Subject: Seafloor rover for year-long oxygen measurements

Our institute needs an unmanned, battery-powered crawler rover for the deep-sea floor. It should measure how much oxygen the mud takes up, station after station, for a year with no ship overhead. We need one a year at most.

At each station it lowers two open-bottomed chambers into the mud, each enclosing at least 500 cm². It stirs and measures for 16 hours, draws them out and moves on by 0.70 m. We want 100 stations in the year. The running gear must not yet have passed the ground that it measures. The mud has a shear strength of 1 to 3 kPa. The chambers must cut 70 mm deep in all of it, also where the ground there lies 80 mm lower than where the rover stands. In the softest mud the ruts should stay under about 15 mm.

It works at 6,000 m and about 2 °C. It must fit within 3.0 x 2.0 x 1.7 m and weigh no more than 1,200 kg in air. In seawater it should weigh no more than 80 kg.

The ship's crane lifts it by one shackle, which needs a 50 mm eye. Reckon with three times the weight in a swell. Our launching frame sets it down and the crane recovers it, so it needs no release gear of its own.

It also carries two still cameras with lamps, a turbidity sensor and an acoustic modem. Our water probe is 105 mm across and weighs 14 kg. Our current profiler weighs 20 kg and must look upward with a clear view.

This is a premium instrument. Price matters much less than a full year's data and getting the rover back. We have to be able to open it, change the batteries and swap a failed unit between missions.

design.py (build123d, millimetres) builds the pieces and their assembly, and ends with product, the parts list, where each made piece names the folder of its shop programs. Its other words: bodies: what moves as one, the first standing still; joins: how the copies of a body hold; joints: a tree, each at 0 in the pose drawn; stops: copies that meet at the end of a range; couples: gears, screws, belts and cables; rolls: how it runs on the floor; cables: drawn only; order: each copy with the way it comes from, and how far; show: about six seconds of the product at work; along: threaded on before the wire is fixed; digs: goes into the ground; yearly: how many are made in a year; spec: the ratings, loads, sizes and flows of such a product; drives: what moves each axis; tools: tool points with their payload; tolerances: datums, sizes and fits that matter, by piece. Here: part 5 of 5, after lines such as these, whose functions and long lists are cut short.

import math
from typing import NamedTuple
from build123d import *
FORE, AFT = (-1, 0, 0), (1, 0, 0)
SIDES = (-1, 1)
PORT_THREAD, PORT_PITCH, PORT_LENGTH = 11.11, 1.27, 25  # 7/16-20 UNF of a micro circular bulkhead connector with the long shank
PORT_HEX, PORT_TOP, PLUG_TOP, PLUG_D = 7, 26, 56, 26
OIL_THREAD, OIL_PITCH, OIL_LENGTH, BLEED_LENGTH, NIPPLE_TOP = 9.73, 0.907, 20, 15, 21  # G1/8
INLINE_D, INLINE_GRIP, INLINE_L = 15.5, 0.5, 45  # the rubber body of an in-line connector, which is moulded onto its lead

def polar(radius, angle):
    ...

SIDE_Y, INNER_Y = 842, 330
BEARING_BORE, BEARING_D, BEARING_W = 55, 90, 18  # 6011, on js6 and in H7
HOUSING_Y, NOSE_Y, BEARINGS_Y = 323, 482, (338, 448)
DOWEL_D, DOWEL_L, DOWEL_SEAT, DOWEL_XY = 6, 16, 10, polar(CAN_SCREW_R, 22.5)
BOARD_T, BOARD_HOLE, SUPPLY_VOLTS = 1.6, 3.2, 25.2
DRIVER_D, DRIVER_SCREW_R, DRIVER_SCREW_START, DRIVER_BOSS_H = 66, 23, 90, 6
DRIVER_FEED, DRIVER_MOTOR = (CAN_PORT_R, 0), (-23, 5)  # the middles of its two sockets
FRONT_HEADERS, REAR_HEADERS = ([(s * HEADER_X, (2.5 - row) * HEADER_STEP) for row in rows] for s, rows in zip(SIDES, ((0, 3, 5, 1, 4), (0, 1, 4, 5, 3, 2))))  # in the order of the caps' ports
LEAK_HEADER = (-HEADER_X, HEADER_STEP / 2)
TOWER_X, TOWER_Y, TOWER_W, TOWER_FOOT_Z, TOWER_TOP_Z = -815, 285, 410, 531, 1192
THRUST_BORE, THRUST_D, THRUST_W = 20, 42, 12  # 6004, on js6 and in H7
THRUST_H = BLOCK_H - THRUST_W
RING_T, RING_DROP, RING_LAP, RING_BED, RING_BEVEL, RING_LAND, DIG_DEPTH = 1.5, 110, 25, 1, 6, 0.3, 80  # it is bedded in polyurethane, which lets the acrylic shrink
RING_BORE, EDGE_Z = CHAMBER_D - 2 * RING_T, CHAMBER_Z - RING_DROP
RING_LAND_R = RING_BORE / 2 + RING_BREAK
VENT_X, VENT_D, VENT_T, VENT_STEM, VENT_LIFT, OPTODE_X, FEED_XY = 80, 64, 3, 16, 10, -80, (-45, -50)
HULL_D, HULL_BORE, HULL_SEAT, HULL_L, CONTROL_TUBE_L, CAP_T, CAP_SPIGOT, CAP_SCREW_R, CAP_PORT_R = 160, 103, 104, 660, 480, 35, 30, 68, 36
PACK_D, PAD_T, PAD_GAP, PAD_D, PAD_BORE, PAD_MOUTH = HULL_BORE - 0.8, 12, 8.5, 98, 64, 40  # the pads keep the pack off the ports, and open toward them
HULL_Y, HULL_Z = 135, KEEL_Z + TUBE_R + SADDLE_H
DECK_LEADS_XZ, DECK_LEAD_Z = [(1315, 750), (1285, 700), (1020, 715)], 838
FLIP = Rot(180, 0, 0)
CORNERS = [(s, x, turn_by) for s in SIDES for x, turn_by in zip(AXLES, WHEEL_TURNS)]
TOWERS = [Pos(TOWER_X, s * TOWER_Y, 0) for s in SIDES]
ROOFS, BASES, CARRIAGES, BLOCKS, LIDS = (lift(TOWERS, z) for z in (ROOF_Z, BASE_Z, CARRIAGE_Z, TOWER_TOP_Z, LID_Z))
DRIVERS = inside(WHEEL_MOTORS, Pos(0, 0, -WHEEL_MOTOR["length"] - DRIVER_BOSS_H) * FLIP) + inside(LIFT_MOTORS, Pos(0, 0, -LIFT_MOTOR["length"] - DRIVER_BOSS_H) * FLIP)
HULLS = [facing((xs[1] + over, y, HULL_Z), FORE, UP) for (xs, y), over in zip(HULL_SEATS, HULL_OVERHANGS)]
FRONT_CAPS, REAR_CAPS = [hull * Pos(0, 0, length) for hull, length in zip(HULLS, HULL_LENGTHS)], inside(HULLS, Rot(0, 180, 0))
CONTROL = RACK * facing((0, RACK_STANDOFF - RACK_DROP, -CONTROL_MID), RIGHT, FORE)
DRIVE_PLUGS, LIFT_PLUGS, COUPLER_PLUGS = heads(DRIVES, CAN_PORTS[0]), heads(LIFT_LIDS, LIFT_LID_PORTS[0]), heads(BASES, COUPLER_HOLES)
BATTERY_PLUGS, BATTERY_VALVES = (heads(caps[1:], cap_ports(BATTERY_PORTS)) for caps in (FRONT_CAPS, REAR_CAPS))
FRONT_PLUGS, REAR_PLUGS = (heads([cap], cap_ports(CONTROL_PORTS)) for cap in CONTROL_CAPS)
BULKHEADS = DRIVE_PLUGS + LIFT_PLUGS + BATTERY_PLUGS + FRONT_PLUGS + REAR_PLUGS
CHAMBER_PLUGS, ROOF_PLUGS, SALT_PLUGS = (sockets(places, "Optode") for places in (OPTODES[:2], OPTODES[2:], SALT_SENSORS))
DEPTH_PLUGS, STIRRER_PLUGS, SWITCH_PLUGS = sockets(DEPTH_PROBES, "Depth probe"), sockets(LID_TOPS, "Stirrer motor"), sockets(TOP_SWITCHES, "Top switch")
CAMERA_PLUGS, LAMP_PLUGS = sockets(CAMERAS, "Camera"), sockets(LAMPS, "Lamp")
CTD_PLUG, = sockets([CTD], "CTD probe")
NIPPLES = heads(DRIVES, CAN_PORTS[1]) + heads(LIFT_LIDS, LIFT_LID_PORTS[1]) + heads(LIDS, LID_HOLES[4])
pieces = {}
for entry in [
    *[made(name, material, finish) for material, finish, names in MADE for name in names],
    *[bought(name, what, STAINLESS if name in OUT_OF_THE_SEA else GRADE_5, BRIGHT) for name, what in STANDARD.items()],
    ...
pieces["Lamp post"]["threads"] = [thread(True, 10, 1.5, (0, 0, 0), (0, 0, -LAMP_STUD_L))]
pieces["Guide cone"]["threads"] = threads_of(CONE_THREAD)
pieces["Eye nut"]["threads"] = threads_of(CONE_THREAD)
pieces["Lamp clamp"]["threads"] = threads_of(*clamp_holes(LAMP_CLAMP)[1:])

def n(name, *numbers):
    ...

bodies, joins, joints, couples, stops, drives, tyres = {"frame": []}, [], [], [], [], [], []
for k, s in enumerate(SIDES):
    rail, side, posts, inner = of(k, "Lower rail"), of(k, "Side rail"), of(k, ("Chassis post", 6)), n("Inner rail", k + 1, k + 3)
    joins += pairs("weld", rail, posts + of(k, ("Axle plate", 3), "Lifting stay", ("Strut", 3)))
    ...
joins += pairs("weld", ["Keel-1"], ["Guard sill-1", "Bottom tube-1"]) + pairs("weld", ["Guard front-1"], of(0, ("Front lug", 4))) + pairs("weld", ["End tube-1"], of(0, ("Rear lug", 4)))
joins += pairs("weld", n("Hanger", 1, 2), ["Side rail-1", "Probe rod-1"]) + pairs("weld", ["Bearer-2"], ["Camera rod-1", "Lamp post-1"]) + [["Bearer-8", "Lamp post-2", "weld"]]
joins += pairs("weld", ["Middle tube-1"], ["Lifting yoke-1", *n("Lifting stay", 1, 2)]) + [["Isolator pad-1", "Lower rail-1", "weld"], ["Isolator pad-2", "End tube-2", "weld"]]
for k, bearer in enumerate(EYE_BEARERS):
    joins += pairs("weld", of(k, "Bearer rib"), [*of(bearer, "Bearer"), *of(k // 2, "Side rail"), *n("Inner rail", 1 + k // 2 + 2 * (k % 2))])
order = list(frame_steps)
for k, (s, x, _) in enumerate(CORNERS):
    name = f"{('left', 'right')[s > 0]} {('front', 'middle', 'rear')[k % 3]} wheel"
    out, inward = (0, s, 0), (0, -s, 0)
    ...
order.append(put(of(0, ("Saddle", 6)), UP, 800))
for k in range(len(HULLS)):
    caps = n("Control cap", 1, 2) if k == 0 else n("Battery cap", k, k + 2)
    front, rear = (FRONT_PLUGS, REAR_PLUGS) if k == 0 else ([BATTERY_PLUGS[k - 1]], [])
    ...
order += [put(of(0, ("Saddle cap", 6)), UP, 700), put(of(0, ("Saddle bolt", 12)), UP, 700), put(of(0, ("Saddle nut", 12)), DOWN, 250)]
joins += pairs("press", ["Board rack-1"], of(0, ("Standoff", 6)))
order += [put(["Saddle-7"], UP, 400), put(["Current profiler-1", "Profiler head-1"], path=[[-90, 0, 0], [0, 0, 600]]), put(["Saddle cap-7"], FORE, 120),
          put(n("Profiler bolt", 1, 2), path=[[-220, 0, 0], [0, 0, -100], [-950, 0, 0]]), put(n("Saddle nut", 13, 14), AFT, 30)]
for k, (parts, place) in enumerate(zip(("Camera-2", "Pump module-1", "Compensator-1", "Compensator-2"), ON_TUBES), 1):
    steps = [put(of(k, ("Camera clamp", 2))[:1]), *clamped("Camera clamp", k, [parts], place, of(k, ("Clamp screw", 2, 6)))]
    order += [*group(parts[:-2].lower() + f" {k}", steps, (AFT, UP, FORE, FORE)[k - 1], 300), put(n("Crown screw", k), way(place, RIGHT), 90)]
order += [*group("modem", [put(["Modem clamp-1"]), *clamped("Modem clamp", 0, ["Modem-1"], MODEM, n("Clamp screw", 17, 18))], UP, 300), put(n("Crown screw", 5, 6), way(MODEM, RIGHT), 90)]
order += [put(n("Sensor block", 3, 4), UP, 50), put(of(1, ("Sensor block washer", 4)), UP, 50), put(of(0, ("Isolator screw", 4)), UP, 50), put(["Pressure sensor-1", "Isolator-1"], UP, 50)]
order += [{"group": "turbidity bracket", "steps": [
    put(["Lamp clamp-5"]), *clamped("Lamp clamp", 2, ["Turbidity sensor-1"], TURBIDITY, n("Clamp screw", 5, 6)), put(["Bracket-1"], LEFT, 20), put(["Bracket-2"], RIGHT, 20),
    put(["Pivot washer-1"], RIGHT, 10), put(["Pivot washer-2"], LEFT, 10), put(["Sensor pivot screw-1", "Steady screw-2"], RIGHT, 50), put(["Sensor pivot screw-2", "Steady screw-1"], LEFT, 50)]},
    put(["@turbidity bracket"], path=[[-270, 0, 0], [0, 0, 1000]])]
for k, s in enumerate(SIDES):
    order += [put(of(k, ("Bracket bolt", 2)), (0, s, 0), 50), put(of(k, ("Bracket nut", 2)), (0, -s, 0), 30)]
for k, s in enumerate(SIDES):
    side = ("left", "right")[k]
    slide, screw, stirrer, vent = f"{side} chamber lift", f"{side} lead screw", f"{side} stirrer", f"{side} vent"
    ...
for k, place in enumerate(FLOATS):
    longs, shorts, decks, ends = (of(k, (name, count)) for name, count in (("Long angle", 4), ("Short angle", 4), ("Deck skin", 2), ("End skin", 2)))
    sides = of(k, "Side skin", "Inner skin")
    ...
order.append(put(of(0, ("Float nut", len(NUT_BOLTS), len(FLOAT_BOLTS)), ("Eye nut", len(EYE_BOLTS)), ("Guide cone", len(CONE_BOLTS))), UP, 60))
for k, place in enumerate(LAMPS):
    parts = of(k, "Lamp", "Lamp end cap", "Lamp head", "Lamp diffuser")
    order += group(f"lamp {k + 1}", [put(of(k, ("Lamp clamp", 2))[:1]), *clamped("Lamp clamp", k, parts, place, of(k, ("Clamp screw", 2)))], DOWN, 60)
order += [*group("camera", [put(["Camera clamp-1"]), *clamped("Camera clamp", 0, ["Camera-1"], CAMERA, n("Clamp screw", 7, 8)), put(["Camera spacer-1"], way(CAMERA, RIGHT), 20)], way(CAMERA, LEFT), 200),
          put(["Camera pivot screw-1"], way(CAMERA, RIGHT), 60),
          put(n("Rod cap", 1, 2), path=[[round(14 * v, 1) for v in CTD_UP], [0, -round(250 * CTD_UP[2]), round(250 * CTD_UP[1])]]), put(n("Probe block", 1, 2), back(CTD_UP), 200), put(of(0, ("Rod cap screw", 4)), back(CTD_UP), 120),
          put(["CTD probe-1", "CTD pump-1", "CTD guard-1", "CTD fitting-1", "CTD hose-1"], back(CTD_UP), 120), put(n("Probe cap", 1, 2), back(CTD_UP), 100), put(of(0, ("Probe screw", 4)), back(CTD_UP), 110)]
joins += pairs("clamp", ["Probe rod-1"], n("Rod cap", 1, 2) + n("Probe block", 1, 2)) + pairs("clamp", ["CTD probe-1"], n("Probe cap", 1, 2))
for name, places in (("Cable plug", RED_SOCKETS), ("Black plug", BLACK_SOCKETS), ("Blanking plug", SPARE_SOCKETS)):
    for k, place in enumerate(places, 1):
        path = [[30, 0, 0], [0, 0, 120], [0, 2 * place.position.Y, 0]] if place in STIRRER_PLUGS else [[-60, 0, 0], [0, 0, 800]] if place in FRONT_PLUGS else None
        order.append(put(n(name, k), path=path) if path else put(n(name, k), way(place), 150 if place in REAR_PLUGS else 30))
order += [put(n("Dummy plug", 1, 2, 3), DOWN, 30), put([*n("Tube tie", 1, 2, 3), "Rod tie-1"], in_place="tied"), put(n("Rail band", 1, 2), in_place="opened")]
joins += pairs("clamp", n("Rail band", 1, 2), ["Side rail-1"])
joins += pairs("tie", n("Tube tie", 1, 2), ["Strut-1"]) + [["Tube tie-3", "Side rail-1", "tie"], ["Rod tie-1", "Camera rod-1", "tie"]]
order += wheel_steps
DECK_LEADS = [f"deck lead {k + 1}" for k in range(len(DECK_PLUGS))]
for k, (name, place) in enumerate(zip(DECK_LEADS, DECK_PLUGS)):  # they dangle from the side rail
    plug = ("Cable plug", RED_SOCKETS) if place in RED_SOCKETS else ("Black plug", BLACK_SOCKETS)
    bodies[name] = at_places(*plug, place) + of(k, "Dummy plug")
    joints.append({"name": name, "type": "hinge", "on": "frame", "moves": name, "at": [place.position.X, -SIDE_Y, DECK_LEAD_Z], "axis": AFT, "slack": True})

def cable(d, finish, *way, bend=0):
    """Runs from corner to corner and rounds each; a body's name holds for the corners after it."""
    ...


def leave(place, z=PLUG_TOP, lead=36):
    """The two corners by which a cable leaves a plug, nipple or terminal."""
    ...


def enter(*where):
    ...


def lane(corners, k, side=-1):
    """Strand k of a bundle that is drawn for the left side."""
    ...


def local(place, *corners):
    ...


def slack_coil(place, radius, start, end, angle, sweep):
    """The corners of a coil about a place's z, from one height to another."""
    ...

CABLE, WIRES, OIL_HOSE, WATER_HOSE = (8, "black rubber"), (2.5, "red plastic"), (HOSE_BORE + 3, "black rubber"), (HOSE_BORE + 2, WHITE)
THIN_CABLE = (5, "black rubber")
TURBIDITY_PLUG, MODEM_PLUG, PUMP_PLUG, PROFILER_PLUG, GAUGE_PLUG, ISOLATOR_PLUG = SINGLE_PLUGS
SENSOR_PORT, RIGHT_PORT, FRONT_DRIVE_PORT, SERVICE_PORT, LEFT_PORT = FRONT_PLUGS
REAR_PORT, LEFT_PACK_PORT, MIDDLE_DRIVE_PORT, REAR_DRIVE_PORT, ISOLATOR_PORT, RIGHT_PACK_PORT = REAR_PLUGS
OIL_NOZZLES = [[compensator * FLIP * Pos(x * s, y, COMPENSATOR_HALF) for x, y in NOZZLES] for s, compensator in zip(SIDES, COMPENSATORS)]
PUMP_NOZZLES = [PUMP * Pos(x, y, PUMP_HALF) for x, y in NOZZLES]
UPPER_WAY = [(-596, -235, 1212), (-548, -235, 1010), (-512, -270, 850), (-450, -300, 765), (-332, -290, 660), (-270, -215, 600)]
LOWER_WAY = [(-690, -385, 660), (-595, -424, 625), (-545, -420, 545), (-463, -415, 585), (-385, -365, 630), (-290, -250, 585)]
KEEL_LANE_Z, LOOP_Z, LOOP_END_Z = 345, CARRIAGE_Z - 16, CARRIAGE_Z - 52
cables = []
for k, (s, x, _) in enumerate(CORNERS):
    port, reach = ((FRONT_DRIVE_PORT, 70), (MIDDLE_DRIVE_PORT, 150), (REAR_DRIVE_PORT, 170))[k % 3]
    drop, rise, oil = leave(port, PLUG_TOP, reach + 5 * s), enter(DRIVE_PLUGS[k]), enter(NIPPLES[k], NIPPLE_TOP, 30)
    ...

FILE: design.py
for k, s in enumerate(SIDES):
    lift_body, roof, y = f"{('left', 'right')[k]} chamber lift", BLOCKS[k], s * TOWER_Y
    port = [(-120, (-20, 140)[k], 590), *enter((LEFT_PORT, RIGHT_PORT)[k], PLUG_TOP, 60)]
    knot = (TOWER_X + 50, y - 12, 1410)
    cables += [
        cable(*CABLE, *leave(LIFT_PLUGS[k], PLUG_TOP, 56), (TOWER_X + 68, y - 12, 1630), (TOWER_X + 62, y - 12, 1520), knot, *lane(UPPER_WAY, 0, s), *port),
        cable(*CABLE, *leave(ROOF_PLUGS[k], PLUG_TOP, 100), (TOWER_X - 10, y - 62, 1436), (TOWER_X + 55, y - 40, 1400), *lane(UPPER_WAY, 1, s), *port, bend=80),
        cable(*THIN_CABLE, *leave(SWITCH_PLUGS[k]), (TOWER_X + 160, y + 95, 1284), *lane(UPPER_WAY, 2, s), (-120, 20 * s + 40, 570), *enter(SERVICE_PORT, PLUG_TOP, 60)),
        cable(*OIL_HOSE, *leave(NIPPLES[6 + k], NIPPLE_TOP, 30), (TOWER_X + 58, y + 13, 1569), (TOWER_X + 58, y + 5, 1410), *lane(UPPER_WAY[:-1], 3, s),
              (-250, s * 240, 625), (0, s * 240, 590), *enter(OIL_NOZZLES[k][3], NIPPLE_TOP, 44)),
        cable(*WATER_HOSE, *local(roof, (-100, -68, 12), (-100, -95, 12), (100, -95, 12), (100, -68, 12))),
        cable(*WATER_HOSE, *local(roof, (140, 0, 14), (175, 0, 16)), *lane(UPPER_WAY, 4, s), (-60, (-200, 0)[k], 610), (15, -215 + 14 * k, 590), *enter(PUMP_NOZZLES[2 * k], NIPPLE_TOP, 26)),
        cable(*WATER_HOSE, lift_body, *leave(NIPPLES[8 + k], NIPPLE_TOP, 100), (TOWER_X - 30, y + 40 * s, 900), (TOWER_X + 60, y + 40 * s, LOOP_Z), (TOWER_X + 100, y + 140 * s, LOOP_Z),
              (TOWER_X + 100, y + 140 * s, LOOP_END_Z), "frame",
              *lane(LOWER_WAY, 2, s), (-230, (-150, 0)[k], 590), (-60, -150 + 10 * k, 540), (0, -180, 473), *enter(PUMP_NOZZLES[2 * k + 1], NIPPLE_TOP, 26)),
    ]
    # The leads to the lid hang from the carriage in a loop that gives the whole stroke.
    stirrer_lead = [*leave(STIRRER_PLUGS[k], PLUG_TOP, 24), (TOWER_X + 90, y + 10 * s, 690)]
    for strand, size, start in ((0, CABLE, leave(CHAMBER_PLUGS[k], PLUG_TOP, 60)), (1, THIN_CABLE, stirrer_lead)):
        loop = lane([(-835, -335, 790), (-770, -335, LOOP_Z), (-770, -440, LOOP_Z), (-925, -440, LOOP_Z), (-925, -440, LOOP_END_Z)], -strand, s)
        cables.append(cable(*size, lift_body, *start, *loop, "frame", *lane(LOWER_WAY, strand, s), *port, bend=60))
    for place, plug, coupler in zip((TOWERS[k], TOWERS[k] * Rot(0, 0, 180)), (SALT_PLUGS[k], DEPTH_PLUGS[k]), COUPLER_PLUGS[2 * k:]):
        loop = local(place, (60, -55, 790), (60, -55, LOOP_Z), (55, -140, LOOP_Z), (-70, -140, LOOP_Z), (-70, -140, LOOP_END_Z))
        under = leave(coupler * FLIP, INLINE_L, 40)
        along = [(under[1].X + 60, y + 180, under[1].Z), (TOWER_X + 230, y + 180, under[1].Z)] * (under[1].X < TOWER_X)
        cables += [cable(*THIN_CABLE, lift_body, *leave(plug, PLUG_TOP, 40), *loop, "frame", *enter(coupler, PLUG_TOP, 16), bend=40),
                   cable(*THIN_CABLE, *under, *along, (-420, s * 150, 530), *port)]

COIL = [(-470 + polar(66, a)[0], -462 + a / 18, 655 + polar(66, a)[1]) for a in range(60, 660, 60)]
cables += [
    cable(*CABLE, *leave(LAMP_PLUGS[0], PLUG_TOP, 76), (-105, -575, 680), (-300, -560, 676), *enter(CAMERA_PLUGS[0], PLUG_TOP, 70)),
    cable(*CABLE, *leave(CAMERA_PLUGS[1], PLUG_TOP, 50), *COIL, (-440, -424, 590), (-357, -424, 640), (-270, -420, 650), (-270, -300, 640), (-250, -60, 560), *enter(SERVICE_PORT, PLUG_TOP, 110), bend=57),
    cable(*CABLE, *leave(CTD_PLUG, PLUG_TOP, 70), (165, -760, 830), (260, -720, 850), (240, -640, 800), (-28, -640, 775), (-28, -400, 640), (-28, -280, 630), (-10, 40, 610), *enter(SENSOR_PORT, PLUG_TOP, 50)),
    cable(*CABLE, *leave(TURBIDITY_PLUG, PLUG_TOP, 50), (-270, 30, 640), *enter(SENSOR_PORT, PLUG_TOP, 150)),
    cable(*CABLE, *leave(PROFILER_PLUG, PLUG_TOP, 50), *enter(SENSOR_PORT, PLUG_TOP, 120)),
    cable(*CABLE, *leave(PUMP_PLUG, PLUG_TOP, 50), (411, -60, 470), (0, -60, 470), *enter(SERVICE_PORT, PLUG_TOP, 54)),
    cable(*CABLE, *leave(GAUGE_PLUG, PLUG_TOP, 40), (-110, -100, 620), *enter(SENSOR_PORT, PLUG_TOP, 90)),
    cable(*CABLE, *leave(ISOLATOR_PLUG, PLUG_TOP, 90), (1640, -40, 690), (1000, 60, 690), *enter(ISOLATOR_PORT, PLUG_TOP, 120)),
    cable(*CABLE, *leave(REAR_PORT, PLUG_TOP, 200), (1100, 20, 660), (1600, -20, 660), *enter(CAMERA_PLUGS[3], PLUG_TOP, 60)),
    cable(*CABLE, *leave(REAR_PORT, PLUG_TOP, 200), (1100, 30, 660), (1600, 30, 660), (1701, 150, 690), *enter(MODEM_PLUG, PLUG_TOP, 54)),
    cable(*CABLE, *leave(CAMERA_PLUGS[2], PLUG_TOP, 90), *enter(LAMP_PLUGS[1], PLUG_TOP, 50)),
    *[cable(*CABLE, *leave(REAR_PORT, PLUG_TOP, 200), (1100, 10, 670), (x, -300, 800), (x, -740, DECK_LEAD_Z), (x, -SIDE_Y, DECK_LEAD_Z), name, (x, -SIDE_Y, z + PLUG_TOP)) for (x, z), name in zip(DECK_LEADS_XZ, DECK_LEADS)],
    *[cable(*CABLE, *leave(port, PLUG_TOP, 230), *enter(plug, PLUG_TOP, 60)) for port, plug in zip((LEFT_PACK_PORT, RIGHT_PACK_PORT), BATTERY_PLUGS)],
]

# Inside the housings, each lead ends in a keyed plug on its board. It is long enough to be plugged in before the can or cap goes on, and then lies in a coil.
# On the control board each pin-out has a plug of its own size: 4 ways for drives and sensors, 6 for the rear port, 7 for the service port, 8 for a tower, 10 for a pack, 12 for the isolator.
for k, (board, bulkhead) in enumerate(zip(DRIVERS, BULKHEADS)):
    feed, motor = (board * Pos(*at) for at in (DRIVER_FEED, DRIVER_MOTOR))
    reach, coil = (10, slack_coil(board, 36, 9, 13, 50, 630)) if k < len(CORNERS) else (14, slack_coil(board, 29, 43, 22, 180, 855))
    cables += [cable(*WIRES, *leave(bulkhead * FLIP, PORT_LENGTH, reach), *coil, *enter(feed, BOARD_T, reach + 2), bend=25),
               cable(*WIRES, *leave(board, -DRIVER_BOSS_H, 24), *enter(motor, BOARD_T, 24 - DRIVER_BOSS_H - BOARD_T))]
CAP_THROUGH = CAP_T + CAP_SPIGOT - PORT_LENGTH
for bulkhead, (x, y) in zip(FRONT_PLUGS, FRONT_HEADERS):
    inner, header = leave(bulkhead * FLIP, PORT_LENGTH, CAP_THROUGH + 14), enter(CONTROL * Pos(x, y), BOARD_T, 30)
    up = [(inner[1].X + 22, inner[1].Y, header[0].Z)] * (inner[0].Z < HULL_Z)
    cables.append(cable(*WIRES, *inner, *up, *header))
for k, (bulkhead, (x, y)) in enumerate(zip(REAR_PLUGS, REAR_HEADERS)):
    coil = slack_coil(HULLS[0], 44 - 3 * (k % 3), CAP_SPIGOT + 26 + 3 * k, CAP_SPIGOT + 80 + 3 * k, 30 - 60 * k, -45 * round((660 + 60 * ((6 - k) % 6)) / 45))
    cables.append(cable(*WIRES, *leave(bulkhead * FLIP, PORT_LENGTH, CAP_THROUGH + 14), *coil, *enter(CONTROL * Pos(x, y), BOARD_T, 30), bend=25))
for bulkhead, cap in zip(BATTERY_PLUGS, FRONT_CAPS[1:]):
    middle = -CAP_SPIGOT - PAD_GAP / 2
    cables.append(cable(*WIRES, *leave(bulkhead * FLIP, PORT_LENGTH, CAP_THROUGH + PAD_GAP / 2), *slack_coil(cap, 24, middle, middle, 135, 540), *local(cap, (0, 0, -CAP_SPIGOT - PAD_GAP)), bend=10))
cables.append(cable(*WIRES, *local(CONTROL * Pos(*LEAK_HEADER), (0, 0, BOARD_T), (0, 0, 20), (-70, 24, 20), (-70, 24, -22), (-70, -LEAK_HEADER[1], -42))))  # its bared ends are the leak probe

LIFTS, STIRRERS, VENTS = ([f"{side} {what}" for side in ("left", "right")] for what in ("chamber lift", "stirrer", "vent"))
STEP, SEATED = 700, -EDGE_Z - DIG_DEPTH  # the advance between two stations, and the lift's travel on level ground

product = {
    "name": "Deep-sea seafloor crawler rover with two benthic chambers",
    "yearly": 1,
    "pieces": pieces,
    "bodies": bodies,
    "joins": joins,
    "joints": joints,
    "stops": stops,
    "couples": couples,
    "drives": drives,
    "tools": [{"on": f"Cutting ring-{k}", "at": [TOWER_X + RING_LAND_R + RING_LAND / 2, s * TOWER_Y, EDGE_Z], "payload_kg": 9} for k, s in enumerate(SIDES, 1)],  # a plug of mud that stays in the chamber
    "tolerances": {
        "Wheel shaft": {"features": [{"at": [BEARING_BORE / 2, 0, y + BEARING_W / 2], "size": "js6", "ra": 0.8} for y in BEARINGS_Y]},
        "Bearing housing": {"features": [{"at": [BEARING_D / 2, 0, BEARINGS_Y[1]], "size": "H7", "ra": 0.8}, {"at": [DOWEL_XY[0] + DOWEL_D / 2, DOWEL_XY[1], HOUSING_Y + DOWEL_SEAT / 2], "size": "H7"}]},
        "Lift spindle": {"features": [{"at": [-THRUST_BORE / 2, 0, THRUST_H + THRUST_W / 2], "size": "js6", "ra": 0.8}]},
        "Lift block": {"features": [{"at": [THRUST_D / 2, 0, THRUST_H + THRUST_W / 2], "size": "H7", "ra": 0.8}]},
        **{name: {"features": [{"at": [HULL_SEAT / 2, 0, z], "size": "H8", "ra": 0.8} for z in (CAP_SPIGOT / 2, length - CAP_SPIGOT / 2)]}
           for name, length in (("Pressure tube", HULL_L), ("Control pressure tube", CONTROL_TUBE_L))},
    },
    "rolls": {"along": FORE, "wheels": tyres},
    "digs": [*n("Cutting ring", 1, 2), *n("Chamber", 1, 2), *n("Depth probe", 1, 2)],
    "cables": cables,
    "order": order,
    "show": [
        {"move": {"roll": STEP}, "seconds": 1.4},
        {"move": {LIFTS[0]: SEATED, VENTS[0]: VENT_LIFT}, "seconds": 1},
        {"move": {LIFTS[1]: SEATED, VENTS[0]: 0, VENTS[1]: VENT_LIFT}, "seconds": 1},
        {"move": {**dict.fromkeys(STIRRERS, 540), VENTS[1]: 0}, "seconds": 1.2},
        {"move": dict.fromkeys(LIFTS, 0), "seconds": 1.2},
        {"move": {"roll": 2 * STEP}, "seconds": 1.4},
    ],
    "spec": {"size": [3000, 2000, 1700], "grams": 1200000, "depth_m": 6000, "volts": SUPPLY_VOLTS, "ip": 68, "ambient": 20},
}
